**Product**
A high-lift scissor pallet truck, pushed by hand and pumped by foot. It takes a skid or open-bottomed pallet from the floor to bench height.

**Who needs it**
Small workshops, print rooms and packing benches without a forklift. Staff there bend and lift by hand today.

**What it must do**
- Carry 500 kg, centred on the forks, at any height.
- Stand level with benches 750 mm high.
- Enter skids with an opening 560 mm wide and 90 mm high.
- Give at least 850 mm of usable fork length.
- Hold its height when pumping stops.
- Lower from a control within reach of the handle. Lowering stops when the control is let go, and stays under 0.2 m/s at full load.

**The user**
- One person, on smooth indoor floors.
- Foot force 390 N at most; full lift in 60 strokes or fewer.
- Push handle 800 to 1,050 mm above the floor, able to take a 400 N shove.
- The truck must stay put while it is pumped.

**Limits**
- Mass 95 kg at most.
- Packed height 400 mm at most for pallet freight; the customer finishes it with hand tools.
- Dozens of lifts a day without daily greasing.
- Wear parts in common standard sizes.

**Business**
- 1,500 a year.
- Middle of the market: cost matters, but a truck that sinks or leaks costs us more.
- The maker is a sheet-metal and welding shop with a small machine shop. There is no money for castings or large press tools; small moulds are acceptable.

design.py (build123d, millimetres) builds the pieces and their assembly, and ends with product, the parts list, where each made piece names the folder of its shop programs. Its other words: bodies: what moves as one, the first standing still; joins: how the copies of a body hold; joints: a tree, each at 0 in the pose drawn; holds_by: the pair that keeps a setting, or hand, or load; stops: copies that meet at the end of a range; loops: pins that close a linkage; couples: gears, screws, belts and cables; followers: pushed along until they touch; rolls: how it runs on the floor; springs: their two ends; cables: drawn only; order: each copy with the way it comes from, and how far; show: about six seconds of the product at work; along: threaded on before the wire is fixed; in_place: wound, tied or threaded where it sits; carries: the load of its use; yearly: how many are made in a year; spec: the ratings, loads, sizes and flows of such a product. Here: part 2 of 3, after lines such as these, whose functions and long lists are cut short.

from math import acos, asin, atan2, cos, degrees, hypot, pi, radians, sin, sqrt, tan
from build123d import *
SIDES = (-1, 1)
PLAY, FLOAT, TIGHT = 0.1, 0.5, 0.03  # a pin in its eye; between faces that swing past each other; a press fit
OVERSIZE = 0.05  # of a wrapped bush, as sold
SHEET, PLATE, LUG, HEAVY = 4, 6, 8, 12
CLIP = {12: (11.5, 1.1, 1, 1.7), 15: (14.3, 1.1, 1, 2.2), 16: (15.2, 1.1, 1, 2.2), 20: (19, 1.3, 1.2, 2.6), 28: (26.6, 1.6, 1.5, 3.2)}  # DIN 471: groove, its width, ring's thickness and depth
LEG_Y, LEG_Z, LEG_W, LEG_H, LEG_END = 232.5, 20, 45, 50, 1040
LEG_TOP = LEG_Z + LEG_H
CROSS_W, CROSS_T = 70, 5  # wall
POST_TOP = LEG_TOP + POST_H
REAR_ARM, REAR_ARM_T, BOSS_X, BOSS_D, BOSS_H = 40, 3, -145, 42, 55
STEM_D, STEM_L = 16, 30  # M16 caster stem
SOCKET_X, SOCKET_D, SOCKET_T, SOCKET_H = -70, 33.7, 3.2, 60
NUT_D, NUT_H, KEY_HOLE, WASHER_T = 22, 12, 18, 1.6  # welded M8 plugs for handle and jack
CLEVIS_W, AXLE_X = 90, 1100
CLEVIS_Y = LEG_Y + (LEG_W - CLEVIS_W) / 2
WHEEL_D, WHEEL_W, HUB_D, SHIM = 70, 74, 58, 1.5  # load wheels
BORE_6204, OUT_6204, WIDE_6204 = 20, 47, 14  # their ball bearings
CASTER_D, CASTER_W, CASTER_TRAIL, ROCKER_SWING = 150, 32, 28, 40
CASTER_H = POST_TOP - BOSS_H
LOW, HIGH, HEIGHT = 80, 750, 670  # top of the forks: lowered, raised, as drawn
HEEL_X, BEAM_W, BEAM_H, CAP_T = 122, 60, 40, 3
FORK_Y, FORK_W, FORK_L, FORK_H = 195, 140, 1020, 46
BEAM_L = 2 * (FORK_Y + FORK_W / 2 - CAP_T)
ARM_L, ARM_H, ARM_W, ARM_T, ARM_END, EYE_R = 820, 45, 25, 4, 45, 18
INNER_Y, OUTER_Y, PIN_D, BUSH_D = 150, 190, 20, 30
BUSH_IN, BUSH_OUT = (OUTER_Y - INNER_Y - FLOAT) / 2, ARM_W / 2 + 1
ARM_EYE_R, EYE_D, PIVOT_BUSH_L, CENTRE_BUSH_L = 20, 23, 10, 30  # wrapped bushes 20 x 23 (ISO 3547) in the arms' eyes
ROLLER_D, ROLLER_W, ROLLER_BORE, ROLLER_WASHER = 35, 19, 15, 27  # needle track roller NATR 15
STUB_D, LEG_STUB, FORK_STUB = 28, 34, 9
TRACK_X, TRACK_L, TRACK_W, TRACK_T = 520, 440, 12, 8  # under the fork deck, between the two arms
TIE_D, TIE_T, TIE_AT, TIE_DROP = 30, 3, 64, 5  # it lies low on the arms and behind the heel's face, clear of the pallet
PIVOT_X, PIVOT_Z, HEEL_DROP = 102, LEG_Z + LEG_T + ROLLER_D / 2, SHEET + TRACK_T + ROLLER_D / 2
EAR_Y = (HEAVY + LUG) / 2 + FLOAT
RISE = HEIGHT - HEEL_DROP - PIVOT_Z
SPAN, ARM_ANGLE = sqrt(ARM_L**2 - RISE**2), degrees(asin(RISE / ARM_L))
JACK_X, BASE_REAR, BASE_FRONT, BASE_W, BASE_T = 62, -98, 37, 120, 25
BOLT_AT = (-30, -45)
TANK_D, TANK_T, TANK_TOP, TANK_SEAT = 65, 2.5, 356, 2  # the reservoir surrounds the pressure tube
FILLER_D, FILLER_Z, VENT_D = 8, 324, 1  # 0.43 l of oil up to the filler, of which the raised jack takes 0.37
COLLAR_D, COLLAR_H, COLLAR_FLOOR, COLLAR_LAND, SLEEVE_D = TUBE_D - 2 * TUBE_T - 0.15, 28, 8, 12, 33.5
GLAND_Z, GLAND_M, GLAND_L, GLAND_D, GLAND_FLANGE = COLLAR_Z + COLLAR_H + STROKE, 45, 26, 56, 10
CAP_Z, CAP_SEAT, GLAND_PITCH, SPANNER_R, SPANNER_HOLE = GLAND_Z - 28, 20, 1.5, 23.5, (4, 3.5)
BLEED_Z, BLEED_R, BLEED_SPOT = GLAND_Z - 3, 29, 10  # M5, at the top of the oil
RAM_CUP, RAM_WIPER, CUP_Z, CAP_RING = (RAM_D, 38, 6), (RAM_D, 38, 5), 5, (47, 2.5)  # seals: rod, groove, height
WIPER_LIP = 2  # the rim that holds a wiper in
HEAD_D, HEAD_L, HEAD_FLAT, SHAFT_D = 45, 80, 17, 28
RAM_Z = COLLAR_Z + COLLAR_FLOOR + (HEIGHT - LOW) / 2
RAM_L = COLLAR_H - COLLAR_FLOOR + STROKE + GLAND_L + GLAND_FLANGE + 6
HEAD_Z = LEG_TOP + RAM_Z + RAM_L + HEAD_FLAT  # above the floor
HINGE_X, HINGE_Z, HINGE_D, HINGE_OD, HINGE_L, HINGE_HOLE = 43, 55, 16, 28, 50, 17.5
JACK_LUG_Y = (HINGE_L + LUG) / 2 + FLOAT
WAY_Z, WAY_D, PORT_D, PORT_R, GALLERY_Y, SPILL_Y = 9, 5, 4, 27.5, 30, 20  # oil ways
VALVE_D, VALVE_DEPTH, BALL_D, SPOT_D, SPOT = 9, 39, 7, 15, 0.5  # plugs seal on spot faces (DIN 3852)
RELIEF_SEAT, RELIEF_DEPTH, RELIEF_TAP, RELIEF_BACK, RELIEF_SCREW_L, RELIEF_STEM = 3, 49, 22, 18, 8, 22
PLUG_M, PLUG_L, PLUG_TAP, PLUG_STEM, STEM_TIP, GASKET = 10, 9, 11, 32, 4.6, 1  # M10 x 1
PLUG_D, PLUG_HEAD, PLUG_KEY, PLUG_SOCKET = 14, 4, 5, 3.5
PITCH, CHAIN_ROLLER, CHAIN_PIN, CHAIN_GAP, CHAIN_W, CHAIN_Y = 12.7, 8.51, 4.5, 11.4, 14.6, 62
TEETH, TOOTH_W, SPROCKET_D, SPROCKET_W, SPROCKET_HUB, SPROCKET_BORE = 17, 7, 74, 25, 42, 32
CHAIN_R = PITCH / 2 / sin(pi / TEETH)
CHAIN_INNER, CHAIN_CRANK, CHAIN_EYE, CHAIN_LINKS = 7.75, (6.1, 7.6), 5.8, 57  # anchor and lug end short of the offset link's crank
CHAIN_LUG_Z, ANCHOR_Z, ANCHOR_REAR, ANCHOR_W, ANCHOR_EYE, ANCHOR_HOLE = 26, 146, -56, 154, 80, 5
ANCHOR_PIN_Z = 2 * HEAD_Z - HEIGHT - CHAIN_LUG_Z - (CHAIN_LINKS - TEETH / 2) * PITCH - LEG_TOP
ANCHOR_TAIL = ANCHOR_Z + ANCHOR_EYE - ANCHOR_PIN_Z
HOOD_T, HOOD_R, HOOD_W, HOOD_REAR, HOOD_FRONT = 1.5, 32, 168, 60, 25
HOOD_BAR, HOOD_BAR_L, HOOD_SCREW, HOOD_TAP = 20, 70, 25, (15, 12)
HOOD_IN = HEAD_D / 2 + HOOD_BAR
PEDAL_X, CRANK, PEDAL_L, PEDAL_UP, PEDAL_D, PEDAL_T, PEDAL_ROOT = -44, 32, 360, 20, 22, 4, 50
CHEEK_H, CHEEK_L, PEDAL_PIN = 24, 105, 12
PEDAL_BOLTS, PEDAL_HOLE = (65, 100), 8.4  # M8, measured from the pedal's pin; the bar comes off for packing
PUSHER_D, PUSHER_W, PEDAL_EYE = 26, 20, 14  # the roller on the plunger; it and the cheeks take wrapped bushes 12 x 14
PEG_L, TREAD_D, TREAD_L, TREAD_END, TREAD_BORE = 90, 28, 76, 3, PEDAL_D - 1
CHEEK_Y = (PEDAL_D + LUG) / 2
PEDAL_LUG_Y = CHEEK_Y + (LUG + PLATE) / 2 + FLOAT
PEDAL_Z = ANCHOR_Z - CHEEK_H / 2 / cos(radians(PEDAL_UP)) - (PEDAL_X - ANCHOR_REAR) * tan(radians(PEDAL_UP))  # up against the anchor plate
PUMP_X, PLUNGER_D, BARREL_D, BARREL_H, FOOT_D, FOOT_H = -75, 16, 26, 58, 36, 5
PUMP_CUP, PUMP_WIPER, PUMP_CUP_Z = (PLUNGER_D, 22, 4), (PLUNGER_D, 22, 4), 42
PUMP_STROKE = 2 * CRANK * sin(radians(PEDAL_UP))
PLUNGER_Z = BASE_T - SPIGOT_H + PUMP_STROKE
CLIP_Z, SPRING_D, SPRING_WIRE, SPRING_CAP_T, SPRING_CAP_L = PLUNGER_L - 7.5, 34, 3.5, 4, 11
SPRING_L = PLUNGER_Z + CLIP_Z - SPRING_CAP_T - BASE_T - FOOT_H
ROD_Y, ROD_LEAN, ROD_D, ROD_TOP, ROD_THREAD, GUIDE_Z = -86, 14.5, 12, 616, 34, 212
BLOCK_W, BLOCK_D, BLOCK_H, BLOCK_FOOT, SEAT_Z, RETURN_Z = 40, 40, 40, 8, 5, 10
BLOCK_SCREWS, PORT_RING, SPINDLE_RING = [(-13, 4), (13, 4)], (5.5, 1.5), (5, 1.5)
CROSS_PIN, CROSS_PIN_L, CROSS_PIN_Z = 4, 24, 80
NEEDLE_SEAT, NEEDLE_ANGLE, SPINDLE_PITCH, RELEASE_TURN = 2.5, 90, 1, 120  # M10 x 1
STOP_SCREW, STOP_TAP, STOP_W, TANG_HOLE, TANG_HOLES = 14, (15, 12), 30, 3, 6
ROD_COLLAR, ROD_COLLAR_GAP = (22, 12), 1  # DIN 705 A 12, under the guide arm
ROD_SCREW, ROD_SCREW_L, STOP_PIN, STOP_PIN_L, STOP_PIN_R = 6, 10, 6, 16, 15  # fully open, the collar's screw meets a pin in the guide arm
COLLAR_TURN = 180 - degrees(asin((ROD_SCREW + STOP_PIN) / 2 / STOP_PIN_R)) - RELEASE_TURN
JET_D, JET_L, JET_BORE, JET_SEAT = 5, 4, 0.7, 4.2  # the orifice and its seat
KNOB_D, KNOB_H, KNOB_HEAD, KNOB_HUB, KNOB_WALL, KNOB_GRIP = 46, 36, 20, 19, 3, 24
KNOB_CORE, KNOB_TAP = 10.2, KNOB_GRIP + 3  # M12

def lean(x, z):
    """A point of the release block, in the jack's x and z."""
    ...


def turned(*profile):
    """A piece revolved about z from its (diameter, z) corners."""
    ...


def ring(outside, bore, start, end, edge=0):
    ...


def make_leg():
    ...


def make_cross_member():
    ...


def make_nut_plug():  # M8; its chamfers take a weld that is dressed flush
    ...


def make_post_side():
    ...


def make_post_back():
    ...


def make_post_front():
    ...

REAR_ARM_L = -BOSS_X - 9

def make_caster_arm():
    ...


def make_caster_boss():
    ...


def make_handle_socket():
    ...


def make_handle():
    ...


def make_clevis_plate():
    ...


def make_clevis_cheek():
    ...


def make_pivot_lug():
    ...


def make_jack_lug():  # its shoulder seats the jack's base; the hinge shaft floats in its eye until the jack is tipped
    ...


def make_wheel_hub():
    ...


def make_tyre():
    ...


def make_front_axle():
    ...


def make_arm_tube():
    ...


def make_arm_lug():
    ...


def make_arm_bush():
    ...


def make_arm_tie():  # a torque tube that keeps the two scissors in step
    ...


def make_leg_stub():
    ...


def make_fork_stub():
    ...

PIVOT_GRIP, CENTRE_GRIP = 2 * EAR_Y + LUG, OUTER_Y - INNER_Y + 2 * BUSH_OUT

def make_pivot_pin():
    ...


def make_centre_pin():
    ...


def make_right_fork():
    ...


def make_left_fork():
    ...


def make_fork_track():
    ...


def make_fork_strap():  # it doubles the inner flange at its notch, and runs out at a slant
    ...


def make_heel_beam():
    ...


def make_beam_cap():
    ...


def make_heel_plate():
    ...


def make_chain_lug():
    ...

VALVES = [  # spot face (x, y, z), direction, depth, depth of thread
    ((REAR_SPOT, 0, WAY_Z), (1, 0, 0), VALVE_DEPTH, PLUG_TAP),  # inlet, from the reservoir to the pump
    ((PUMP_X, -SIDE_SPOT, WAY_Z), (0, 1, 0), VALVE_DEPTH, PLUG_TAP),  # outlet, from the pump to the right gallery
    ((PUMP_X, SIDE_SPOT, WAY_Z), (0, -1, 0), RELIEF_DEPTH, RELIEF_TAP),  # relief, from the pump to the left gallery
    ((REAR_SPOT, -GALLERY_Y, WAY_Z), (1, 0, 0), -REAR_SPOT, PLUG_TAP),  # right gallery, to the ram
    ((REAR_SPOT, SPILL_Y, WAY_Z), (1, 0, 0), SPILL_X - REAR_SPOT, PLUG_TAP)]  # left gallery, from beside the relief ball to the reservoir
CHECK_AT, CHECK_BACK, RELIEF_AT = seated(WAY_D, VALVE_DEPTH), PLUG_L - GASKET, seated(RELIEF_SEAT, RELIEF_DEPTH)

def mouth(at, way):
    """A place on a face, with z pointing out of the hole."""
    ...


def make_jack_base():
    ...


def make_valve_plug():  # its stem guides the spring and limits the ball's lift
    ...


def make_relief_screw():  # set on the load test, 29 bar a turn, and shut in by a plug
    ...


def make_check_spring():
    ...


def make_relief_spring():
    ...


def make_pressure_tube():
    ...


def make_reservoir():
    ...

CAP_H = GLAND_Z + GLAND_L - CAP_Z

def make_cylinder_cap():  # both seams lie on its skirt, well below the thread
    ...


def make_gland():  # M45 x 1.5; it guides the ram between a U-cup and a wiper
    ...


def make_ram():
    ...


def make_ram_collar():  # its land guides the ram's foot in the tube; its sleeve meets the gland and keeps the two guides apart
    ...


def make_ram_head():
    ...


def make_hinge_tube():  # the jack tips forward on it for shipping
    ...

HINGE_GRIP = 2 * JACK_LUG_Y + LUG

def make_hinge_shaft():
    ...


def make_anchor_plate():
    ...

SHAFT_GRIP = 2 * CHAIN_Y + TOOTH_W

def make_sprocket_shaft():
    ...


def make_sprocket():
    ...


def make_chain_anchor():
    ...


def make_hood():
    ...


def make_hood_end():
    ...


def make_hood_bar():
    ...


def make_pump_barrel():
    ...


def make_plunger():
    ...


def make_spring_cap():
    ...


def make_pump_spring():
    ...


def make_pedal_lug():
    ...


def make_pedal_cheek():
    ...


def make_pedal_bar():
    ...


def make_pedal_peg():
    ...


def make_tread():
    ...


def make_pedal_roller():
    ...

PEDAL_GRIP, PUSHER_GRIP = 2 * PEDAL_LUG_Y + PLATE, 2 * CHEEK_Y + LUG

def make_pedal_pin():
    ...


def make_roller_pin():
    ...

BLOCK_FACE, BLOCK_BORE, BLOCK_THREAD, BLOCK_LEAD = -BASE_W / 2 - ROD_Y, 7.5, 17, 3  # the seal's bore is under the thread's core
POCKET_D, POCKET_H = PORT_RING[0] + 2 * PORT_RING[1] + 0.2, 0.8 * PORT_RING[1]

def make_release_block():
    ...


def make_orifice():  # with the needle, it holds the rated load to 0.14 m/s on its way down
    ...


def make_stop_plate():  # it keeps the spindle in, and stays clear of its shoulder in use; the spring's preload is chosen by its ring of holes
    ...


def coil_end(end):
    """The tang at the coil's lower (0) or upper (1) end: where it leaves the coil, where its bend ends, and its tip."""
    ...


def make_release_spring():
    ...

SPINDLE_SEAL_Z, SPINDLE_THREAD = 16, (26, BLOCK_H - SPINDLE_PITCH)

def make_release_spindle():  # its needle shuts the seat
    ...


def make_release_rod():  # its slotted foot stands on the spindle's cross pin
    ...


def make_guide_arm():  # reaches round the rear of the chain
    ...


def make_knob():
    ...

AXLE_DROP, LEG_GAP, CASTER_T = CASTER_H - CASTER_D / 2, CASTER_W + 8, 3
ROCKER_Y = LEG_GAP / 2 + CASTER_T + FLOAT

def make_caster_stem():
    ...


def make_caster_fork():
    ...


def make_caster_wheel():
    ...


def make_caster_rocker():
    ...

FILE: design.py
def make_roller_core():  # inner ring and side washers
    half = [(ROLLER_BORE, ROLLER_W / 2), (ROLLER_WASHER, ROLLER_W / 2), (ROLLER_WASHER, 7), (20, 7)]
    return turned(*half, *[(d, -z) for d, z in reversed(half)])


def make_roller_ring():
    half = [(20.1, 6.9), (ROLLER_WASHER + 0.2, 6.9), (ROLLER_WASHER + 0.2, 9), (ROLLER_D - 1, 9), (ROLLER_D, 8.5)]
    return turned(*half, *[(d, -z) for d, z in reversed(half)])

def make_offset_link():  # wide at its pin, and cranked in to its roller
    wide, narrow, t = CHAIN_GAP / 2, CHAIN_INNER / 2, (CHAIN_W - CHAIN_GAP) / 2
    inside = [(-PITCH, wide), (CHAIN_CRANK[0], wide), (CHAIN_CRANK[1], narrow), (2 * PITCH, narrow)]
    with BuildPart() as p:
        with BuildSketch(Plane.YZ):
            Polygon(*inside, *[(y + t / 2, z + t) for y, z in reversed(inside)], align=None)
            mirror(about=Plane.XZ)
        extrude(amount=PITCH, both=True)
        with BuildSketch(), Locations((0, PITCH / 2)):
            SlotCenterToCenter(PITCH, 2 * CHAIN_EYE, rotation=90)
        extrude(amount=CHAIN_W, both=True, mode=Mode.INTERSECT)
        with Locations((0, PITCH)):
            Cylinder(CHAIN_ROLLER / 2, CHAIN_INNER)
        Hole(CHAIN_PIN / 2 - 0.05)
    return p.part


def circlip(d):
    groove, _, t, depth = CLIP[d]
    with BuildPart() as p:
        with BuildSketch():
            Circle(groove / 2 + depth)
            with Locations(*[(side * (depth * 0.7 + 0.5), groove / 2 + depth * 0.6) for side in SIDES]):
                Circle(depth * 0.7)
                Circle(depth * 0.3, mode=Mode.SUBTRACT)
            Circle(groove / 2 - 0.1, mode=Mode.SUBTRACT)  # it springs shut on the groove
            Rectangle(1.4, d, align=(Align.CENTER, Align.MIN), mode=Mode.SUBTRACT)
        extrude(amount=t)
    return p.part


def e_clip():  # DIN 6799 12
    with BuildPart() as p:
        add(ring(23, 12, 0, 1.3))
        Box(10.5, 23, 3, align=(Align.CENTER, Align.MIN, Align.CENTER), mode=Mode.SUBTRACT)
    return p.part


def filler_bung():  # its bead sits behind the reservoir's wall, which breathes through its vent
    neck = FILLER_D + 0.4
    return turned((VENT_D, -6), (FILLER_D - 1, -6), (neck + 1, -3.2), (neck, -3.2), (neck, 0), (13, 0), (13, 3), (VENT_D, 3))


def u_cup(d, groove, h):  # its lips face down, and are drawn as they stand before fitting
    mid = (d + groove) / 2
    return turned((d, h), (d - 0.8, 0.5), (d + 1.5, 0), (mid - 0.5, h / 2), (mid + 0.5, h / 2), (groove - 1.5, 0), (groove + 0.8, 0.5), (groove, h))


def wiper(d, groove, h):
    return turned((d + 1, 0), (groove + 0.2, 0), (groove + 0.2, h), (d + 2.5, h), (d + 1, h + 1.5), (d - 1, h + 1.5), (d + 1, h / 2))


def rod_collar():
    outside, h = ROD_COLLAR
    return ring(outside, ROD_D + 0.05, -h / 2, h / 2) - Rot(90, 0, 0) * rod(6, 0, outside)  # M6


def o_ring(bore, cord):
    return Torus((bore + cord) / 2, cord / 2)


def rod(d, start, end):
    return turned((0, start), (d, start), (d, end), (0, end))


def hexagon(flats, height):
    return extrude(RegularPolygon(flats / 2, 6, major_radius=False), height)


def nut(d, flats, height):
    return hexagon(flats, height) - rod(d, 0, height)


def screw(d, length, head, key, top):
    """A socket screw from the (diameter, z) corners of its head."""
    return turned((0, -length), (d, -length), *head, (0, top)) - Pos(0, 0, top) * hexagon(key, -d / 2)


if __name__ == "__main__":
    UP = Rot(90, 0, 0)  # a plate stands on edge, a pin lies across

    def across(x, y, z, side, angle=0):
        """On one side of the truck, with z pointing outward and x raised by an angle."""
        return Pos(x, side * y, z) * Rot(0, -angle, 0) * Rot(-90 * side, 0, 0)

    def ends(place, distance):
        return [place * Rot(90 - 90 * side, 0, 0) * Pos(0, 0, distance) for side in SIDES]

    def clips(places, grip):
        return [end for place in places for end in ends(place, (grip + FLOAT) / 2)]

    jack = Pos(JACK_X, 0, LEG_TOP)
    ram = jack * Pos(0, 0, RAM_Z)
    head = ram * Pos(0, 0, RAM_L + HEAD_FLAT)
    gland = jack * Pos(0, 0, GLAND_Z)
    pump = jack * Pos(PUMP_X, 0, 0)
    pivot = jack * Pos(PEDAL_X, 0, PEDAL_Z)
    pedal = pivot * Rot(0, PEDAL_UP, 0)
    pusher = pedal * Pos(-CRANK, 0, 0) * UP
    peg = pedal * Pos(-PEDAL_L, 0, 0) * UP
    release = jack * Pos(0, ROD_Y, WAY_Z) * Rot(0, -ROD_LEAN, 0)
    collar = release * Pos(0, 0, GUIDE_Z - SHEET / 2 - ROD_COLLAR_GAP - ROD_COLLAR[1] / 2) * Rot(0, 0, COLLAR_TURN)
    valves = [jack * mouth(at, way) for at, way, *_ in VALVES]
    bleed = jack * mouth((BLEED_R, 0, BLEED_Z), (-1, 0, 0))
    hinge = jack * Pos(HINGE_X, 0, HINGE_Z) * UP
    beam = Pos(HEEL_X + BEAM_W / 2, 0, HEIGHT + BEAM_H / 2)
    inner = [across(PIVOT_X + SPAN / 2, INNER_Y, PIVOT_Z + RISE / 2, s, ARM_ANGLE) for s in SIDES]
    outer = [across(PIVOT_X + SPAN / 2, OUTER_Y, PIVOT_Z + RISE / 2, s, -ARM_ANGLE) for s in SIDES]
    sleeves = [arm * Rot(180, 0, 0) for arm in inner] + outer
    centres = [across(PIVOT_X + SPAN / 2, (INNER_Y + OUTER_Y) / 2, PIVOT_Z + RISE / 2, s) for s in SIDES]
    pivots = [across(PIVOT_X, y, z, s) for y, z in ((INNER_Y, PIVOT_Z), (OUTER_Y, PIVOT_Z + RISE)) for s in SIDES]
    fork_stubs, leg_stubs = ([arm * Pos(ARM_L / 2, 0, 0) for arm in arms] for arms in (inner, outer))
    rollers = [s * Pos(0, 0, z + PLAY + ROLLER_W / 2) for stubs, z in ((fork_stubs, FORK_STUB), (leg_stubs, LEG_STUB)) for s in stubs]
    axles = [Pos(AXLE_X, s * CLEVIS_Y, WHEEL_D / 2) * UP for s in SIDES]
    bearings = [end for axle in axles for end in ends(axle, WHEEL_W / 2 - WIDE_6204)]
    casters = [Pos(BOSS_X, s * LEG_Y, CASTER_H) for s in SIDES]
    caster_axles = [c * Pos(-CASTER_TRAIL, 0, -AXLE_DROP) * UP for c in casters]
    sockets = [Pos(SOCKET_X, s * LEG_Y, POST_TOP) for s in SIDES]
    handle_washers = [s * Pos(0, 0, -REAR_ARM_T) * Rot(180, 0, 0) for s in sockets]
    sprockets = [head * across(0, CHAIN_Y, 0, s) for s in SIDES]
    anchors = [jack * Pos(-CHAIN_R, s * CHAIN_Y, ANCHOR_Z) for s in SIDES]
    links = [a * Pos(0, 0, ANCHOR_PIN_Z - ANCHOR_Z) * UP for a in anchors] + [Pos(JACK_X + CHAIN_R, s * CHAIN_Y, HEIGHT + CHAIN_LUG_Z) * UP for s in SIDES]

    def copies(piece, places):
        return [place * piece for place in places]

    assembly = Compound(children=[
        *copies(make_leg(), [Pos((LEG_END + SHEET) / 2, s * LEG_Y, LEG_Z + LEG_H / 2) * Rot(90 - 90 * s, 0, 0) for s in SIDES]),  # Leg
        Pos(CROSS_W / 2, 0, LEG_Z + LEG_H / 2) * Rot(0, 0, 90) * make_cross_member(),  # Cross member-1
        *copies(make_post_side(), [Pos(0, s * LEG_Y + k * (LEG_W - SHEET) / 2, LEG_TOP) * UP for s in SIDES for k in SIDES]),  # Post side
        *copies(make_post_back(), [Pos(SHEET / 2, s * LEG_Y, (LEG_Z + POST_TOP) / 2) * Rot(0, 90, 0) for s in SIDES]),  # Post back
        *copies(make_post_front(), [Pos(0, s * LEG_Y, LEG_TOP) for s in SIDES]),  # Post front
        *copies(make_caster_arm(), [Pos(-REAR_ARM_L / 2, s * LEG_Y, POST_TOP - REAR_ARM / 2) for s in SIDES]),  # Caster arm
        *copies(make_caster_boss(), casters),  # Caster boss
        *copies(make_handle_socket(), sockets),  # Handle socket

        *copies(make_clevis_plate(), [place * Rot(0, 0, 90) for s in SIDES for place in (
            Pos(LEG_END + PLATE / 2, s * CLEVIS_Y, LEG_Z + LEG_H / 2) * Rot(0, 90, 0), Pos(LEG_END + LEG_H / 2, s * CLEVIS_Y, LEG_TOP + PLATE / 2))]),  # Clevis plate
        *copies(make_clevis_cheek(), [a * Pos(0, 0, k * (CLEVIS_W - PLATE) / 2) for a in axles for k in SIDES]),  # Clevis cheek
        *copies(make_pivot_lug(), [Pos(PIVOT_X, s * INNER_Y + k * EAR_Y, PIVOT_Z) * UP for s in SIDES for k in SIDES]),  # Pivot lug
        *copies(make_jack_lug(), [hinge * Pos(0, 0, -s * JACK_LUG_Y) for s in SIDES]),  # Jack lug
        Pos(SOCKET_X, 0, POST_TOP) * make_handle(),  # Handle-1
        *copies(make_nut_plug(), sockets + [jack * Pos(*BOLT_AT, -NUT_H)]),  # Nut plug
        *copies(ring(16, 8.4, 0, WASHER_T), handle_washers + [jack * Pos(*BOLT_AT, BASE_T)]),  # Washer

        *copies(screw(8, 16, [(8, 0), (13, 0), (13, 8)], 6, 8), [w * Pos(0, 0, WASHER_T) for w in handle_washers]),  # Handle screw
        *copies(make_wheel_hub(), axles),  # Wheel hub
        *copies(make_tyre(), axles),  # Tyre
        *copies(ring(28.6, BORE_6204, 0, WIDE_6204), bearings),  # Bearing inner
        *copies(ring(OUT_6204, 28.7, 0, WIDE_6204), bearings),  # Bearing outer
        *copies(ring(28, BORE_6204, WIDE_6204, WIDE_6204 + SHIM), bearings),  # Wheel shim
        *copies(make_front_axle(), axles),  # Front axle
        *copies(make_caster_stem(), casters),  # Caster stem
        *copies(make_caster_fork(), casters),  # Caster fork
        *copies(make_caster_wheel(), caster_axles),  # Caster wheel
        *copies(make_caster_rocker(), [a * Pos(0, 0, ROCKER_Y) for a in caster_axles]),  # Caster rocker
        *copies(make_arm_tube(), inner + outer),  # Arm tube
        *copies(make_arm_lug(), [arm * Rot(0, 0, a) * Pos(-ARM_L / 2, 0, 0) for arm in inner + outer for a in (0, 180)]),  # Arm lug
        *copies(make_arm_bush(), sleeves),  # Arm bush
        *copies(ring(EYE_D + OVERSIZE, PIN_D, BUSH_OUT - CENTRE_BUSH_L, BUSH_OUT), sleeves),  # Centre bush
        *copies(ring(EYE_D + OVERSIZE, PIN_D, -PIVOT_BUSH_L / 2, PIVOT_BUSH_L / 2), pivots),  # Pivot bush
        Pos(PIVOT_X, 0, PIVOT_Z) * Rot(0, -ARM_ANGLE, 0) * Pos(TIE_AT, 0, -TIE_DROP) * UP * make_arm_tie(),  # Arm tie-1
        *copies(make_fork_stub(), fork_stubs),  # Fork stub
        *copies(make_leg_stub(), leg_stubs),  # Leg stub
        *copies(make_roller_core(), rollers),  # Roller core
        *copies(make_roller_ring(), rollers),  # Roller ring
        *copies(circlip(ROLLER_BORE), [place * Pos(0, 0, ROLLER_W / 2 + PLAY) for place in rollers]),  # Circlip 15
        *copies(make_pivot_pin(), pivots),  # Pivot pin
        *copies(make_centre_pin(), centres),  # Centre pin
        *copies(circlip(PIN_D), clips(pivots, PIVOT_GRIP) + clips(centres, CENTRE_GRIP) + clips(axles, CLEVIS_W)),  # Circlip 20
        Pos(HEEL_X, -FORK_Y, HEIGHT) * make_right_fork(),  # Right fork-1
        Pos(HEEL_X, FORK_Y, HEIGHT) * make_left_fork(),  # Left fork-1
        *copies(make_fork_track(), [Pos(TRACK_X + TRACK_L / 2, s * (INNER_Y + OUTER_Y) / 2, HEIGHT - SHEET - TRACK_T / 2) for s in SIDES]),  # Fork track
        *copies(make_fork_strap(), [Pos(HEEL_X, s * (FORK_Y - FORK_W / 2 + 1.5 * SHEET), HEIGHT) * UP for s in SIDES]),  # Fork strap
        beam * Rot(0, 0, 90) * make_heel_beam(),  # Heel beam-1
        *copies(make_beam_cap(), [beam * Pos(0, s * (BEAM_L + CAP_T) / 2, 0) * UP for s in SIDES]),  # Beam cap
        *copies(make_heel_plate(), [Pos(PIVOT_X, s * OUTER_Y + k * EAR_Y, PIVOT_Z + RISE) * UP for s in SIDES for k in SIDES]),  # Heel plate
        *copies(make_chain_lug(), links[2:]),  # Chain lug
        jack * make_jack_base(),  # Jack base-1
        jack * make_pressure_tube(),  # Pressure tube-1
        jack * make_reservoir(),  # Reservoir-1
        jack * Pos(0, 0, CAP_Z) * make_cylinder_cap(),  # Cylinder cap-1
        jack * Pos(0, 0, ANCHOR_Z + HEAVY / 2) * make_anchor_plate(),  # Anchor plate-1
        *copies(make_pedal_lug(), [pivot * Pos(0, s * PEDAL_LUG_Y, 0) * UP for s in SIDES]),  # Pedal lug
        release * Pos(0, 0, GUIDE_Z) * make_guide_arm(),  # Guide arm-1
        release * Pos(0, STOP_PIN_R, GUIDE_Z + SHEET / 2 - STOP_PIN_L) * rod(STOP_PIN, 0, STOP_PIN_L),  # Stop pin-1
        hinge * make_hinge_tube(),  # Hinge tube-1
        hinge * make_hinge_shaft(),  # Hinge shaft-1
        *copies(circlip(HINGE_D), clips([hinge], HINGE_GRIP)),  # Circlip 16
        jack * Pos(*BOLT_AT, BASE_T + WASHER_T) * (hexagon(13, 5.3) + rod(8, -35, 0)),  # Jack bolt-1
        jack * Pos(TANK_D / 2, 0, FILLER_Z) * Rot(0, 90, 0) * filler_bung(),  # Filler bung-1
        bleed * ring(9, 5.2, 0, GASKET),  # Bleed gasket-1
        bleed * Pos(0, 0, GASKET) * screw(5, 8, [(5, 0), (8.5, 0), (8.5, 5)], 4, 5),  # Bleed screw-1
        *copies(make_valve_plug(), [v * Pos(0, 0, GASKET) for v in valves[:2]]),  # Valve plug
        *copies(screw(PLUG_M, 8, [(PLUG_M, 0), (PLUG_D, 0), (PLUG_D, 3)], PLUG_KEY, 3), [v * Pos(0, 0, GASKET) for v in valves[2:]]),  # Gallery plug
        *copies(ring(PLUG_D, PLUG_M + 0.2, 0, GASKET), valves),  # Plug gasket
        *copies(Sphere(BALL_D / 2), [v * Pos(0, 0, -CHECK_AT) for v in valves[:2]]),  # Check ball
        *copies(make_check_spring(), [v * Pos(0, 0, -CHECK_BACK) * Rot(180, 0, 0) for v in valves[:2]]),  # Check spring
        valves[2] * Pos(0, 0, -RELIEF_AT) * Sphere(BALL_D / 2),  # Relief ball-1
        valves[2] * Pos(0, 0, -RELIEF_BACK) * Rot(180, 0, 0) * make_relief_spring(),  # Relief spring-1
        valves[2] * Pos(0, 0, -RELIEF_BACK) * make_relief_screw(),  # Relief screw-1
        gland * make_gland(),  # Gland-1
        gland * Pos(0, 0, CUP_Z + FLOAT) * u_cup(*RAM_CUP),  # Ram seal-1
        gland * Pos(0, 0, GLAND_L + GLAND_FLANGE - WIPER_LIP - RAM_WIPER[2]) * wiper(*RAM_WIPER),  # Ram wiper-1
        gland * Pos(0, 0, GLAND_L - 0.4 * CAP_RING[1]) * o_ring(*CAP_RING),  # Gland seal-1
        ram * make_ram(),  # Ram-1
        ram * Pos(0, 0, -COLLAR_FLOOR) * make_ram_collar(),  # Ram collar-1
        ram * Pos(0, 0, -COLLAR_FLOOR) * Rot(180, 0, 0) * screw(10, 25, [(10, -6.2), (22.4, 0)], 6, 0),  # Collar screw-1
        head * UP * make_ram_head(),  # Ram head-1
        head * UP * make_sprocket_shaft(),  # Sprocket shaft-1
        *copies(make_sprocket(), sprockets),  # Sprocket
        *copies(ring(SPROCKET_BORE + OVERSIZE, SHAFT_D, TOOTH_W / 2 - SPROCKET_W, TOOTH_W / 2), sprockets),  # Sprocket bush
        *copies(circlip(SHAFT_D), clips([head * UP], SHAFT_GRIP)),  # Circlip 28
        head * Pos(0, 0, HOOD_IN) * make_hood_bar(),  # Hood bar-1
        head * make_hood(),  # Hood-1
        *copies(make_hood_end(), [head * Pos(0, s * (HOOD_W + HOOD_T) / 2, 0) * UP for s in SIDES]),  # Hood end
        *copies(screw(6, 10, [(6, 0), (10.5, 0), (10.5, 0.5), (8.5, 2.2), (4.6, 3.3)], 4, 3.3), [head * Pos(0, s * HOOD_SCREW, HOOD_IN + HOOD_T) for s in SIDES]),  # Hood screw
        *copies(make_chain_anchor(), [a * Pos(0, 0, -ANCHOR_TAIL) for a in anchors]),  # Chain anchor
        *copies(nut(10, 16, 8.4), [a * Pos(0, 0, z) for a in anchors for z in (HEAVY, -8.4)]),  # Anchor nut
        *copies(make_offset_link(), links),  # Offset link
        *copies(rod(CHAIN_PIN - 0.05, -8.5, 8.5), links),  # Link pin
        pump * Pos(0, 0, BASE_T) * make_pump_barrel(),  # Pump barrel-1
        pump * Pos(0, 0, PLUNGER_Z) * make_plunger(),  # Plunger-1
        pump * Pos(0, 0, BASE_T + PUMP_CUP_Z + FLOAT) * u_cup(*PUMP_CUP),  # Plunger seal-1
        pump * Pos(0, 0, BASE_T + BARREL_H - WIPER_LIP - PUMP_WIPER[2]) * wiper(*PUMP_WIPER),  # Plunger wiper-1
        pump * Pos(0, 0, PLUNGER_Z + CLIP_Z) * make_spring_cap(),  # Spring cap-1
        pump * Pos(0, 0, PLUNGER_Z + CLIP_Z) * e_clip(),  # E-clip-1
        pump * Pos(0, 0, BASE_T + FOOT_H) * make_pump_spring(),  # Pump spring-1
        *copies(make_pedal_cheek(), [pedal * Pos(0, s * CHEEK_Y, 0) * UP for s in SIDES]),  # Pedal cheek
        pedal * Pos(-PEDAL_L, 0, 0) * Rot(0, 90, 0) * Rot(0, 0, -90) * make_pedal_bar(),  # Pedal bar-1
        *copies(hexagon(13, 5.3) + rod(8, -50, 0), [pedal * Pos(-x, -CHEEK_Y - LUG / 2, 0) * UP for x in PEDAL_BOLTS]),  # Pedal bolt
        *copies(nut(8, 13, 6.8), [pedal * Pos(-x, CHEEK_Y + LUG / 2, 0) * Rot(-90, 0, 0) for x in PEDAL_BOLTS]),  # Pedal nut
        peg * make_pedal_peg(),  # Pedal peg-1
        peg * Pos(0, 0, PEG_L - TREAD_L) * make_tread(),  # Tread-1
        pusher * make_pedal_roller(),  # Pedal roller-1
        *copies(ring(PEDAL_EYE + OVERSIZE, PEDAL_PIN, 0, PUSHER_W / 2), ends(pusher, 0)),  # Roller bush
        *copies(ring(PEDAL_EYE + OVERSIZE, PEDAL_PIN, -LUG / 2, LUG / 2), [pedal * Pos(0, s * CHEEK_Y, 0) * UP for s in SIDES]),  # Pedal bush
        pivot * UP * make_pedal_pin(),  # Pedal pin-1
        pusher * make_roller_pin(),  # Roller pin-1
        *copies(circlip(PEDAL_PIN), clips([pivot * UP], PEDAL_GRIP) + clips([pusher], PUSHER_GRIP)),  # Circlip 12
        release * make_release_block(),  # Release block-1
        *copies(o_ring(*PORT_RING), [release * Pos(0, BLOCK_FACE - POCKET_H / 2, z) * UP for z in (0, RETURN_Z)]),  # Port seal
        *copies(screw(5, 50, [(5, 0), (8.5, 0), (8.5, 5)], 4, 5), [release * Pos(x, BLOCK_FACE - BLOCK_D, z) * UP for x, z in BLOCK_SCREWS]),  # Block screw
        release * Pos(0, BLOCK_FACE - JET_SEAT + JET_L, 0) * Rot(-90, 0, 0) * make_orifice(),  # Orifice-1
        release * make_release_spindle(),  # Release spindle-1
        release * Pos(0, 0, SPINDLE_SEAL_Z) * o_ring(*SPINDLE_RING),  # Spindle seal-1
        release * make_release_rod(),  # Release rod-1
        release * Pos(0, CROSS_PIN_L / 2, CROSS_PIN_Z) * UP * rod(CROSS_PIN, 0, CROSS_PIN_L),  # Cross pin-1
        release * make_release_spring(),  # Release spring-1
        collar * rod_collar(),  # Rod collar-1
        collar * UP * Pos(0, 0, ROD_D / 2 + ROD_SCREW_L) * screw(ROD_SCREW, ROD_SCREW_L, [(ROD_SCREW, 0)], 3, 0),  # Rod screw-1
        release * Pos(0, 0, BLOCK_H) * make_stop_plate(),  # Stop plate-1
        *copies(screw(5, 12, [(5, 0), (8.5, 0), (8.5, 5)], 4, 5), [release * Pos(s * STOP_SCREW, 0, BLOCK_H + SHEET) for s in SIDES]),  # Stop screw
        release * Pos(0, 0, ROD_TOP - KNOB_GRIP - 6) * nut(ROD_D, 18, 6),  # Knob nut-1
        release * Pos(0, 0, ROD_TOP - KNOB_GRIP) * make_knob(),  # Knob-1
    ])
    assembly.location = Rot(0, 0, 90)


def each(name, *numbers):
    return [f"{name}-{n}" for n in numbers]


def made(material, finish, *names):
    return {n: {"folder": n.lower().replace(" ", "_"), "material": material, "finish": finish, **({"threads": THREADS[n]} if n in THREADS else {})} for n in names}

def thread(male, d, pitch, start, end):
    return {"male": male, "d": d, "pitch": pitch, "from": [0, 0, start], "to": [0, 0, end]}


def bought(name, finish="zinc steel", **more):
    return {"bought": name, "finish": finish, **more}


def put(names, way, travel, **more):
    return {"put": names.split(", ") if isinstance(names, str) else names, "from": way, "travel": travel, **more}


def group(name, first, *steps):
    return {"group": name, "steps": [{"put": first.split(", ")}, *steps]}


def hinge_joint(name, on, point, axis=None, **more):
    return {"name": name, "type": "hinge", "on": on, "moves": name, "at": point, "axis": axis or LEFT, **more}


def at(x, y, z):
    """A point or direction of the truck, as the assembly stands."""
    return [-y, x, z]


def slope(angle):
    return at(cos(radians(angle)), 0, sin(radians(angle)))


def on_jack(x, y, z):
    return at(JACK_X + x, y, LEG_TOP + z)


def on_rod(point):
    x, z = lean(point.X, point.Z)
    return on_jack(x, ROD_Y + point.Y, z)


def chain(hand, side):
    """One roller chain, ISO 606 08B-1, 57 links with its two offset links: from its anchor over the sprocket, and down to the fork heel."""
    y = side * CHAIN_Y
    return {"d": 12, "finish": "blackened steel", "through": [
        [f"{hand} link", on_jack(-CHAIN_R, y, ANCHOR_PIN_Z + PITCH), ABOVE], ["ram", at(JACK_X - CHAIN_R, y, HEAD_Z), ABOVE],
        ["ram", at(JACK_X, y, HEAD_Z + CHAIN_R), FRONT], ["ram", at(JACK_X + CHAIN_R, y, HEAD_Z), BELOW],
        ["chain end" if side < 0 else "forks", at(JACK_X + CHAIN_R, y, HEIGHT + CHAIN_LUG_Z + PITCH), BELOW]]}


FRONT, LEFT, ABOVE, BACK, RIGHT, BELOW = at(1, 0, 0), at(0, 1, 0), at(0, 0, 1), at(-1, 0, 0), at(0, -1, 0), at(0, 0, -1)
HANDS = [("right", 1, -1), ("left", 2, 1)]  # name, copy, side
ROD_WAY, ROD_BACK, ROD_DOWN, PEDAL_BACK = slope(90 + ROD_LEAN), slope(180 + ROD_LEAN), slope(270 + ROD_LEAN), slope(180 - PEDAL_UP)

COLLAR_OUT = at(*(Rot(0, -ROD_LEAN, 0) * Rot(0, 0, COLLAR_TURN) * Pos(0, -1, 0)).position)
RAM_DOWN, RAM_UP = (LOW - HEIGHT) / 2, (HIGH - HEIGHT) / 2
CHECK_LIFT, RELIEF_LIFT = CHECK_AT - BALL_D / 2 - PLUG_STEM + GASKET, RELIEF_AT - BALL_D / 2 - RELIEF_BACK - RELIEF_STEM
BALLS = [  # joint, ball, spring, the ball's depth and lift, the spring's two ends
    *[(name, f"Check ball-{n}", f"Check spring-{n}", CHECK_AT, CHECK_LIFT, CHECK_BACK, CHECK_BACK + make_check_spring().bounding_box().size.Z) for n, name in ((1, "inlet"), (2, "outlet"))],
    ("relief", "Relief ball-1", "Relief spring-1", RELIEF_AT, RELIEF_LIFT, RELIEF_BACK, RELIEF_BACK + make_relief_spring().bounding_box().size.Z)]
PAINT, S235, S355, C45, FREE_CUTTING = "light grey paint", "mild steel S235", "structural steel S355", "steel C45", "free-cutting steel 11SMnPb30"
CASTER, ROLLER = "swivel caster 150 mm, 200 kg, M16 stem, side brake", "sealed needle track roller NATR 15, 15x35x19, 14 kN"
RUBBER = {"finish": "black rubber", "material": "rubber NBR"}


def in_valve(k, depth):
    return on_jack(*(Vector(VALVES[k][0]) + Vector(VALVES[k][1]) * depth))


def valve_out(k):
    return at(*[-c for c in VALVES[k][1]])


def ram_to(travel):
    """The ram moves, and the sprockets roll along the anchored runs of the chains."""
    return {"ram": travel, **{f"{hand} sprocket": -degrees(travel / CHAIN_R) for hand, *_ in HANDS}}


def arm_steps(k, way, angle):
    """Lugs into the ends of arm k, then its bush and stub axle."""
    side = -1 if k % 2 else 1
    return [put(f"Arm lug-{2 * k - 1}", slope(angle + 180), 40), put(f"Arm lug-{2 * k}", slope(angle), 40), put(f"Arm bush-{k}", at(0, side, 0), 40),
            put(f"{way} stub-{2 - k % 2}", at(0, side, 0), 20)]


def fitting_steps(k, side):
    """The wrapped bushes and the roller of arm k."""
    return [put(f"Pivot bush-{k}, Centre bush-{k}", at(0, side, 0), 40), put(f"Roller core-{k}, Roller ring-{k}", at(0, side, 0), 25), put(f"Circlip 15-{k}", at(0, side, 0), 5)]


def pin_steps(name, clip, first, travel, way=RIGHT):
    """A pin, then the circlip on each end."""
    return [put(name, way, travel), put(f"{clip}-{first}", way, 5), put(f"{clip}-{first + 1}", [-c for c in way], 5)]


WELDS = [  # MIG fillets; the pressure tube's are 3 mm TIG fillets, 1.5 clear of the oil ports, and are pressure-tested before the reservoir goes on
    ("Cross member-1", each("Leg", 1, 2) + each("Pivot lug", 1, 2, 3, 4) + each("Jack lug", 1, 2) + ["Nut plug-3"]), ("Handle-1", each("Nut plug", 1, 2)),
    *[seam for _, n, _ in HANDS for seam in (
        (f"Post back-{n}", [f"Leg-{n}", f"Caster arm-{n}", f"Post front-{n}"]),
        *[(side, [f"Leg-{n}", f"Post back-{n}", f"Post front-{n}"]) for side in each("Post side", 2 * n - 1, 2 * n)],
        (f"Caster arm-{n}", [f"Caster boss-{n}", f"Handle socket-{n}"]),
        (f"Clevis plate-{2 * n - 1}", [f"Leg-{n}", f"Clevis plate-{2 * n}"] + each("Clevis cheek", 2 * n - 1, 2 * n)),
        (f"Fork stub-{n}", [f"Arm lug-{2 * n}"]), (f"Leg stub-{n}", [f"Arm lug-{2 * n + 4}"]))],
    *[(f"Arm tube-{k}", each("Arm lug", 2 * k - 1, 2 * k) + [f"Arm bush-{k}"]) for k in (1, 2, 3, 4)],
    ("Arm tie-1", each("Arm tube", 1, 2)), ("Right fork-1", ["Fork track-1", "Fork strap-1"]), ("Left fork-1", ["Fork track-2", "Fork strap-2"]),
    ("Heel beam-1", ["Right fork-1", "Left fork-1"] + each("Beam cap", 1, 2) + each("Heel plate", 1, 2, 3, 4) + each("Chain lug", 1, 2)),
    ("Jack base-1", ["Pressure tube-1", "Reservoir-1", "Pump barrel-1"]), ("Cylinder cap-1", ["Pressure tube-1", "Reservoir-1"]),
    ("Reservoir-1", ["Anchor plate-1", "Guide arm-1", "Hinge tube-1"]), ("Anchor plate-1", each("Pedal lug", 1, 2)),
    ("Ram head-1", ["Ram-1", "Hood bar-1"]), ("Hood-1", each("Hood end", 1, 2)), ("Pedal bar-1", ["Pedal peg-1"]),
]
CIRCLIPS = {
    **{shaft: each("Circlip 20", 2 * k + 1, 2 * k + 2) for k, shaft in enumerate(each("Pivot pin", 1, 2, 3, 4) + each("Centre pin", 1, 2) + each("Front axle", 1, 2))},
    **{shaft: each("Circlip 15", k) for k, shaft in enumerate(each("Fork stub", 1, 2) + each("Leg stub", 1, 2), 1)},
    "Hinge shaft-1": each("Circlip 16", 1, 2), "Sprocket shaft-1": each("Circlip 28", 1, 2), "Pedal pin-1": each("Circlip 12", 1, 2), "Roller pin-1": each("Circlip 12", 3, 4)}
THREADS = {
    "Valve plug": [thread(True, PLUG_M, 1, -PLUG_L, -2)], "Relief screw": [thread(True, PLUG_M, 1, 0, RELIEF_SCREW_L)],
    "Jack base": [{"male": False, "d": PLUG_M, "pitch": 1, "from": list(face), "to": list(Vector(face) + Vector(way) * tap)} for face, way, _, tap in VALVES],
    "Gland": [thread(True, GLAND_M, GLAND_PITCH, 0, GLAND_L - 3)], "Cylinder cap": [thread(False, GLAND_M, GLAND_PITCH, GLAND_Z - CAP_Z, CAP_H - 2)],
    "Release spindle": [thread(True, 10, SPINDLE_PITCH, *SPINDLE_THREAD)], "Release block": [thread(False, 10, SPINDLE_PITCH, BLOCK_H - BLOCK_THREAD, BLOCK_H - BLOCK_LEAD)],
    "Release rod": [thread(True, ROD_D, 1.75, ROD_TOP - ROD_THREAD, ROD_TOP)], "Knob": [thread(False, ROD_D, 1.75, 0, KNOB_TAP)]}

product = {
    "name": "High-lift scissor pallet truck",
    "yearly": 1500,
    "pieces": {
        **made(S355, PAINT, "Leg", "Cross member", "Caster arm", "Arm tube", "Arm lug", "Arm bush", "Fork stub", "Leg stub", "Heel beam", "Heel plate", "Chain lug",
               "Pivot lug", "Clevis cheek", "Jack base", "Pressure tube", "Reservoir", "Cylinder cap", "Pump barrel", "Anchor plate", "Pedal lug", "Pedal cheek",
               "Pedal bar", "Pedal peg", "Right fork", "Left fork", "Fork track", "Fork strap", "Arm tie"),
        **made(S235, PAINT, "Post side", "Post back", "Post front", "Caster boss", "Handle socket", "Handle", "Clevis plate", "Jack lug", "Nut plug",
               "Beam cap", "Hinge tube", "Guide arm"),
        **made("steel DC01", PAINT, "Hood", "Hood end"),
        **made(S235, "zinc steel", "Stop plate", "Wheel hub"),
        **made(S355, "chrome", "Ram", "Ram head", "Hood bar"),
        **made(C45, "zinc steel", "Front axle", "Pivot pin", "Centre pin", "Hinge shaft", "Sprocket shaft", "Pedal pin", "Roller pin", "Chain anchor", "Release spindle",
               "Release rod"),
        **made(C45, "blackened steel", "Pedal roller", "Sprocket"),
        **made(C45, "chrome", "Plunger"),
        **made(FREE_CUTTING, "zinc steel", "Valve plug", "Relief screw", "Spring cap", "Release block"),
        **made("phosphor bronze", "phosphor bronze", "Gland", "Ram collar"), **made("brass C360", "brass", "Orifice"),
        **made("spring steel", "spring steel", "Pump spring", "Check spring", "Relief spring", "Release spring"),
        **made("TPU", "dark grey plastic", "Tyre"), **made("ABS", "black plastic", "Knob"),
        **{name: {"bought": size} for name, size in {
            "Handle screw": "ISO4762 M8x16", "Jack bolt": "ISO4017 M8x35", "Pedal bolt": "ISO4017 M8x50", "Pedal nut": "ISO4032 M8", "Collar screw": "ISO10642 M10x25", "Hood screw": "ISO7380 M6x10",
            "Block screw": "ISO4762 M5x50", "Stop screw": "ISO4762 M5x12", "Washer": "ISO7089 M8", "Anchor nut": "ISO4032 M10", "Knob nut": "ISO4035 M12",
            "Bleed screw": "ISO4762 M5x8", "Rod screw": "ISO4026 M6x10", "Cross pin": "ISO2338 4x24", "E-clip": "DIN6799 12", "Check ball": "BALL 7", "Relief ball": "BALL 7",
            "Stop pin": "ISO2338 6x16", "Bearing inner": "BEARING 6204", "Bearing outer": "BEARING 6204"}.items()},
        **{name: {"bought": f"ORING {bore}x{cord}", **RUBBER} for name, (bore, cord) in {
            "Gland seal": CAP_RING, "Port seal": PORT_RING, "Spindle seal": SPINDLE_RING}.items()},
        **{name: bought(f"polyurethane {kind} {d}x{groove}x{h}", "blue plastic", material="TPU") for name, (kind, d, groove, h) in {
            "Ram seal": ("U-cup rod seal, 300 bar,", *RAM_CUP), "Ram wiper": ("wiper seal", *RAM_WIPER),
            "Plunger seal": ("U-cup rod seal, 300 bar,", *PUMP_CUP), "Plunger wiper": ("wiper seal", *PUMP_WIPER)}.items()},
        **{f"Circlip {d}": bought(f"circlip DIN 471 {d}", "blackened steel", material="spring steel", flexible=True) for d in CLIP},
        "Caster stem": bought(CASTER, threads=[thread(True, STEM_D, 2, 0, STEM_L)]),
        "Caster fork": bought(CASTER), "Caster rocker": bought(CASTER), "Caster wheel": bought(CASTER, "dark grey plastic", material="PA6"),
        "Roller core": bought(ROLLER, "steel"), "Roller ring": bought(ROLLER, "steel"),
        "Wheel shim": bought("shim washer DIN 988 20x28x1.5"),
        **{name: bought(f"wrapped PTFE-lined bush {size}", "phosphor bronze", material="phosphor bronze") for name, size in {
            "Sprocket bush": "28x32x25", "Roller bush": "12x14x10", "Pedal bush": "12x14x8", "Pivot bush": "20x23x10", "Centre bush": "20x23x30"}.items()},
        "Rod collar": bought("shaft collar DIN 705 A 12", threads=[{"male": False, "d": 6, "pitch": 1, "from": [0, -ROD_D / 2, 0], "to": [0, -ROD_COLLAR[0] / 2, 0]}]),
        "Offset link": bought("offset link of roller chain ISO 606 08B-1, 18 kN", "blackened steel"),
        "Link pin": bought("riveting pin of roller chain ISO 606 08B-1", "blackened steel"),
        "Gallery plug": bought("screw plug DIN 908 M10x1", threads=[thread(True, PLUG_M, 1, -8, 0)]),
        "Plug gasket": bought("sealing ring DIN 7603 A 10x14x1", "copper", material="copper"),
        "Bleed gasket": bought("sealing ring DIN 7603 A 5x9x1", "copper", material="copper"),
        "Filler bung": bought("vented rubber filler bung 8 mm", **RUBBER),
        "Tread": bought("closed rubber grip for 22 mm tube, cut to 79 mm", **RUBBER),
    },
    "bodies": {
        "frame": ["Cross member-1"],
        "inner arms": each("Arm tube", 1, 2) + each("Arm lug", 1, 2, 3, 4) + each("Arm bush", 1, 2) + each("Fork stub", 1, 2) + each("Centre pin", 1, 2)
        + each("Circlip 20", 9, 10, 11, 12) + each("Roller core", 1, 2) + each("Circlip 15", 1, 2) + each("Pivot bush", 1, 2) + each("Centre bush", 1, 2) + ["Arm tie-1"],
        "forks": ["Right fork-1", "Left fork-1", "Heel beam-1"] + each("Beam cap", 1, 2) + each("Heel plate", 1, 2, 3, 4) + each("Chain lug", 1, 2)
        + each("Fork track", 1, 2) + each("Fork strap", 1, 2) + each("Pivot pin", 3, 4) + each("Circlip 20", 5, 6, 7, 8) + ["Offset link-4", "Link pin-4"],
        "chain end": ["Offset link-3", "Link pin-3"],
        "ram": ["Ram-1", "Ram head-1", "Ram collar-1", "Collar screw-1", "Sprocket shaft-1", "Hood bar-1", "Hood-1"]
        + [c for name in ("Circlip 28", "Hood end", "Hood screw") for c in each(name, 1, 2)],
        "pedal": ["Pedal bar-1", "Pedal peg-1", "Tread-1", "Roller pin-1"] + each("Pedal bolt", 1, 2) + each("Pedal nut", 1, 2) + each("Pedal cheek", 1, 2) + each("Pedal bush", 1, 2) + each("Circlip 12", 3, 4),
        "pedal roller": ["Pedal roller-1"] + each("Roller bush", 1, 2),
        "plunger": ["Pump spring-1", "Plunger-1", "Spring cap-1", "E-clip-1"],
        "release": ["Release spindle-1", "Spindle seal-1", "Release rod-1", "Cross pin-1", "Rod collar-1", "Rod screw-1", "Knob nut-1", "Knob-1"],
        **{name: [ball] for name, ball, *_ in BALLS},
        **{f"{hand} {body}": members for hand, n, _ in HANDS for body, members in {
            "arm": [f"{name}-{n + 2}" for name in ("Arm tube", "Arm bush", "Pivot bush", "Centre bush", "Roller core", "Circlip 15")] + [f"Leg stub-{n}"] + each("Arm lug", 2 * n + 3, 2 * n + 4),
            "leg roller": [f"Roller ring-{n + 2}"], "fork roller": [f"Roller ring-{n}"], "sprocket": [f"Sprocket-{n}", f"Sprocket bush-{n}"],
            "wheel": [f"Wheel hub-{n}", f"Tyre-{n}"] + each("Bearing outer", 2 * n - 1, 2 * n),
            "link": [f"Offset link-{n}", f"Link pin-{n}"], "swivel": [f"Caster fork-{n}"], "caster": [f"Caster wheel-{n}"], "brake": [f"Caster rocker-{n}"]}.items()},
    },
    "joins": [  # screws and caster stems go in with thread locker, which is not listed
        *[[a, b, "weld"] for a, others in WELDS for b in others],
        *[[f"Tyre-{n}", f"Wheel hub-{n}", "overmould"] for n in (1, 2)],
        *[[f"Bearing outer-{k}", f"Wheel hub-{(k + 1) // 2}", "press"] for k in (1, 2, 3, 4)],
        *[[f"Sprocket bush-{n}", f"Sprocket-{n}", "press"] for n in (1, 2)],
        *[[f"Roller bush-{n}", "Pedal roller-1", "press"] for n in (1, 2)],
        *[[f"Pedal bush-{n}", f"Pedal cheek-{n}", "press"] for n in (1, 2)],
        *[[f"{bush}-{k}", eye, "press"] for k in (1, 2, 3, 4) for bush, eye in (("Pivot bush", f"Arm lug-{2 * k - 1}"), ("Centre bush", f"Arm bush-{k}"))],
        *[[f"Link pin-{k}", f"Offset link-{k}", "press"] for k in (1, 2, 3, 4)],  # their ends are riveted as well
        *[[clip, shaft, "clamp"] for shaft, clips in CIRCLIPS.items() for clip in clips],
        ["Ram seal-1", "Gland-1", "press"], ["Plunger seal-1", "Pump barrel-1", "press"],  # the outer lips grip their grooves
        ["Tread-1", "Pedal peg-1", "press"], ["Filler bung-1", "Reservoir-1", "press"], ["Cross pin-1", "Release spindle-1", "press"],
        ["Stop pin-1", "Guide arm-1", "press"],
    ],
    "joints": [
        {"name": "ram", "type": "slide", "on": "frame", "moves": "ram", "at": on_jack(0, 0, GLAND_Z), "axis": ABOVE, "range": [RAM_DOWN, RAM_UP],
         "holds_by": ["Check ball-2", "Jack base-1"]},  # it stands on the oil that the outlet ball and the release needle trap
        {"name": "lift", "type": "cord", "on": "ram", "moves": "chain end", "at": at(JACK_X + CHAIN_R, -CHAIN_Y, HEAD_Z), "axis": BELOW, "range": [-RAM_UP, -RAM_DOWN]},
        # The hinges of forks and arms have no range of their own: the scissors swing them through 55 degrees at most
        hinge_joint("forks", "chain end", at(JACK_X + CHAIN_R, -CHAIN_Y, HEIGHT + CHAIN_LUG_Z)),
        hinge_joint("inner arms", "frame", at(PIVOT_X, 0, PIVOT_Z)),
        hinge_joint("pedal", "frame", on_jack(PEDAL_X, 0, PEDAL_Z), RIGHT, range=[0, 2 * PEDAL_UP]),
        hinge_joint("pedal roller", "pedal", on_jack(PEDAL_X - CRANK * cos(radians(PEDAL_UP)), 0, PEDAL_Z + PUMP_STROKE / 2)),
        {"name": "plunger", "type": "slide", "on": "frame", "moves": "plunger", "at": on_jack(PUMP_X, 0, PLUNGER_Z), "axis": ABOVE, "range": [-PUMP_STROKE, 0]},
        {"name": "release", "type": "screw", "on": "frame", "moves": "release", "at": on_jack(0, ROD_Y, WAY_Z), "axis": ROD_WAY, "pitch": SPINDLE_PITCH, "range": [0, RELEASE_TURN]},
        *[{"name": name, "type": "slide", "on": "frame", "moves": name, "at": in_valve(k, depth), "axis": valve_out(k), "range": [0, lift], "holds_by": "load"}
          for k, (name, _, _, depth, lift, *_) in enumerate(BALLS)],
        *[joint for hand, n, s in HANDS for joint in (
            hinge_joint(f"{hand} arm", "forks", at(PIVOT_X, s * OUTER_Y, PIVOT_Z + RISE)),
            hinge_joint(f"{hand} leg roller", f"{hand} arm", at(PIVOT_X + SPAN, s * (OUTER_Y + LEG_STUB), PIVOT_Z)),
            hinge_joint(f"{hand} fork roller", "inner arms", at(PIVOT_X + SPAN, s * (INNER_Y + FORK_STUB), PIVOT_Z + RISE)),
            hinge_joint(f"{hand} sprocket", "ram", at(JACK_X, s * CHAIN_Y, HEAD_Z)),
            hinge_joint(f"{hand} link", "frame", on_jack(-CHAIN_R, s * CHAIN_Y, ANCHOR_PIN_Z), slack=True),
            hinge_joint(f"{hand} wheel", "frame", at(AXLE_X, s * CLEVIS_Y, WHEEL_D / 2)),
            hinge_joint(f"{hand} swivel", "frame", at(BOSS_X, s * LEG_Y, CASTER_H), ABOVE),
            hinge_joint(f"{hand} caster", f"{hand} swivel", at(BOSS_X - CASTER_TRAIL, s * LEG_Y, CASTER_D / 2)),
            hinge_joint(f"{hand} brake", f"{hand} swivel", at(BOSS_X - CASTER_TRAIL, s * LEG_Y - ROCKER_Y, CASTER_D / 2), RIGHT, range=[0, ROCKER_SWING],
                        holds_by=[f"Caster rocker-{n}", f"Caster fork-{n}"]))],
    ],
    "stops": [
        {"joint": "ram", "at": RAM_UP, "between": ["Ram collar-1", "Gland-1"]},
        {"joint": "ram", "at": RAM_DOWN, "between": ["Right fork-1", "Clevis plate-2"]},
        {"joint": "pedal", "at": 0, "between": ["Pedal cheek-1", "Anchor plate-1"]},
        {"joint": "plunger", "at": -PUMP_STROKE, "between": ["Plunger-1", "Jack base-1"]},
        {"joint": "release", "at": 0, "between": ["Release spindle-1", "Release block-1"]},
        {"joint": "release", "at": RELEASE_TURN, "between": ["Rod screw-1", "Stop pin-1"]},
    ],
    "loops": [
        *[{"between": ["inner arms", f"{hand} arm"], "at": at(PIVOT_X + SPAN / 2, s * OUTER_Y, PIVOT_Z + RISE / 2), "axis": LEFT} for hand, _, s in HANDS],
        *[{"between": ["frame", f"{hand} leg roller"], "type": "slot", "at": at(PIVOT_X + SPAN, s * (OUTER_Y + LEG_STUB + ROLLER_W / 2), PIVOT_Z), "axis": LEFT, "along": FRONT} for hand, _, s in HANDS],
    ],
    "couples": [{"follows": "lift", "drive": "ram", "ratio": -1, "cable": True}],
    "followers": [{"joint": "plunger", "between": ["Plunger-1", "Pedal roller-1"], "toward": 1}],
    "rolls": {"along": FRONT, "wheels": [wheel for hand, n, _ in HANDS for wheel in ([f"{hand} wheel", f"Tyre-{n}"], [f"{hand} caster", f"Caster wheel-{n}"])]},
    "springs": [
        {"copy": "Pump spring-1", "from": ["plunger", on_jack(PUMP_X, 0, BASE_T + FOOT_H + SPRING_L)], "to": ["frame", on_jack(PUMP_X, 0, BASE_T + FOOT_H)]},
        *[{"copy": copy, "from": ["frame", in_valve(k, back)], "to": [name, in_valve(k, tip)]} for k, (name, _, copy, _, _, back, tip) in enumerate(BALLS)],
        {"copy": "Release spring-1", "from": ["frame", on_rod(coil_end(0)[2])], "to": ["release", on_rod(coil_end(1)[2])]},
    ],
    "cables": [chain(hand, side) for hand, _, side in HANDS],
    "order": [  # each weldment is coated before anything is fitted to it; each ball is struck once to coin its seat; the chains go on with their links;
        # the needle is bedded at 5 N m before its spring is hooked, and the rod collar is locked with its screw a third of a turn short of the stop pin;
        # 0.43 l of oil goes in before the bung, and is pumped until it leaves the loosened bleed screw free of air
        group("cross member", "Cross member-1", put("Nut plug-3", ABOVE, 20), put(each("Pivot lug", 1, 2, 3, 4) + each("Jack lug", 1, 2), FRONT, 60)),
        {"put": ["@cross member"]},  # its pivot lugs are reamed in line from both ends now, before the legs shut them in
        *[step for _, n, s in HANDS for step in (
            put(f"Leg-{n}", at(0, s, 0), 60), put(f"Post back-{n}", BACK, 20), put(each("Post side", 2 * n - 1, 2 * n), ABOVE, 200), put(f"Post front-{n}", ABOVE, 200),
            put(f"Caster arm-{n}", BACK, 20), put(f"Caster boss-{n}", BACK, 30), put(f"Handle socket-{n}", ABOVE, 20),
            put(f"Clevis plate-{2 * n - 1}", FRONT, 20), put(each("Clevis cheek", 2 * n - 1, 2 * n), FRONT, 20), put(f"Clevis plate-{2 * n}", ABOVE, 20))],

        *[step for hand, n, s in HANDS for step in (
            group(f"{hand} wheel", f"Wheel hub-{n}", {"put": [f"Tyre-{n}"], "in_place": "poured"},  # injection-moulded onto the hub
                  *[put(f"Bearing outer-{k}, Bearing inner-{k}", way, 20) for k, way in ((2 * n - 1, LEFT), (2 * n, RIGHT))]),
            put(f"@{hand} wheel", FRONT, 80), put(each("Wheel shim", 2 * n - 1, 2 * n), FRONT, 60), *pin_steps(f"Front axle-{n}", "Circlip 20", 11 + 2 * n, 100, LEFT),
            put([f"Caster {part}-{n}" for part in ("stem", "fork", "wheel", "rocker")], BELOW, 40),
            group(f"{hand} arm", f"Arm tube-{n + 2}", *arm_steps(n + 2, "Leg", -ARM_ANGLE), *fitting_steps(n + 2, s)),
            put(f"@{hand} arm", at(0, -s, 0), 60))],
        group("inner arms", "Arm tie-1", *[step for _, n, s in HANDS for step in (put(f"Arm tube-{n}", at(0, s, 0), 20), *arm_steps(n, "Fork", ARM_ANGLE))],
              *[step for _, n, s in HANDS for step in fitting_steps(n, s)]),
        put("@inner arms", ABOVE, 700),
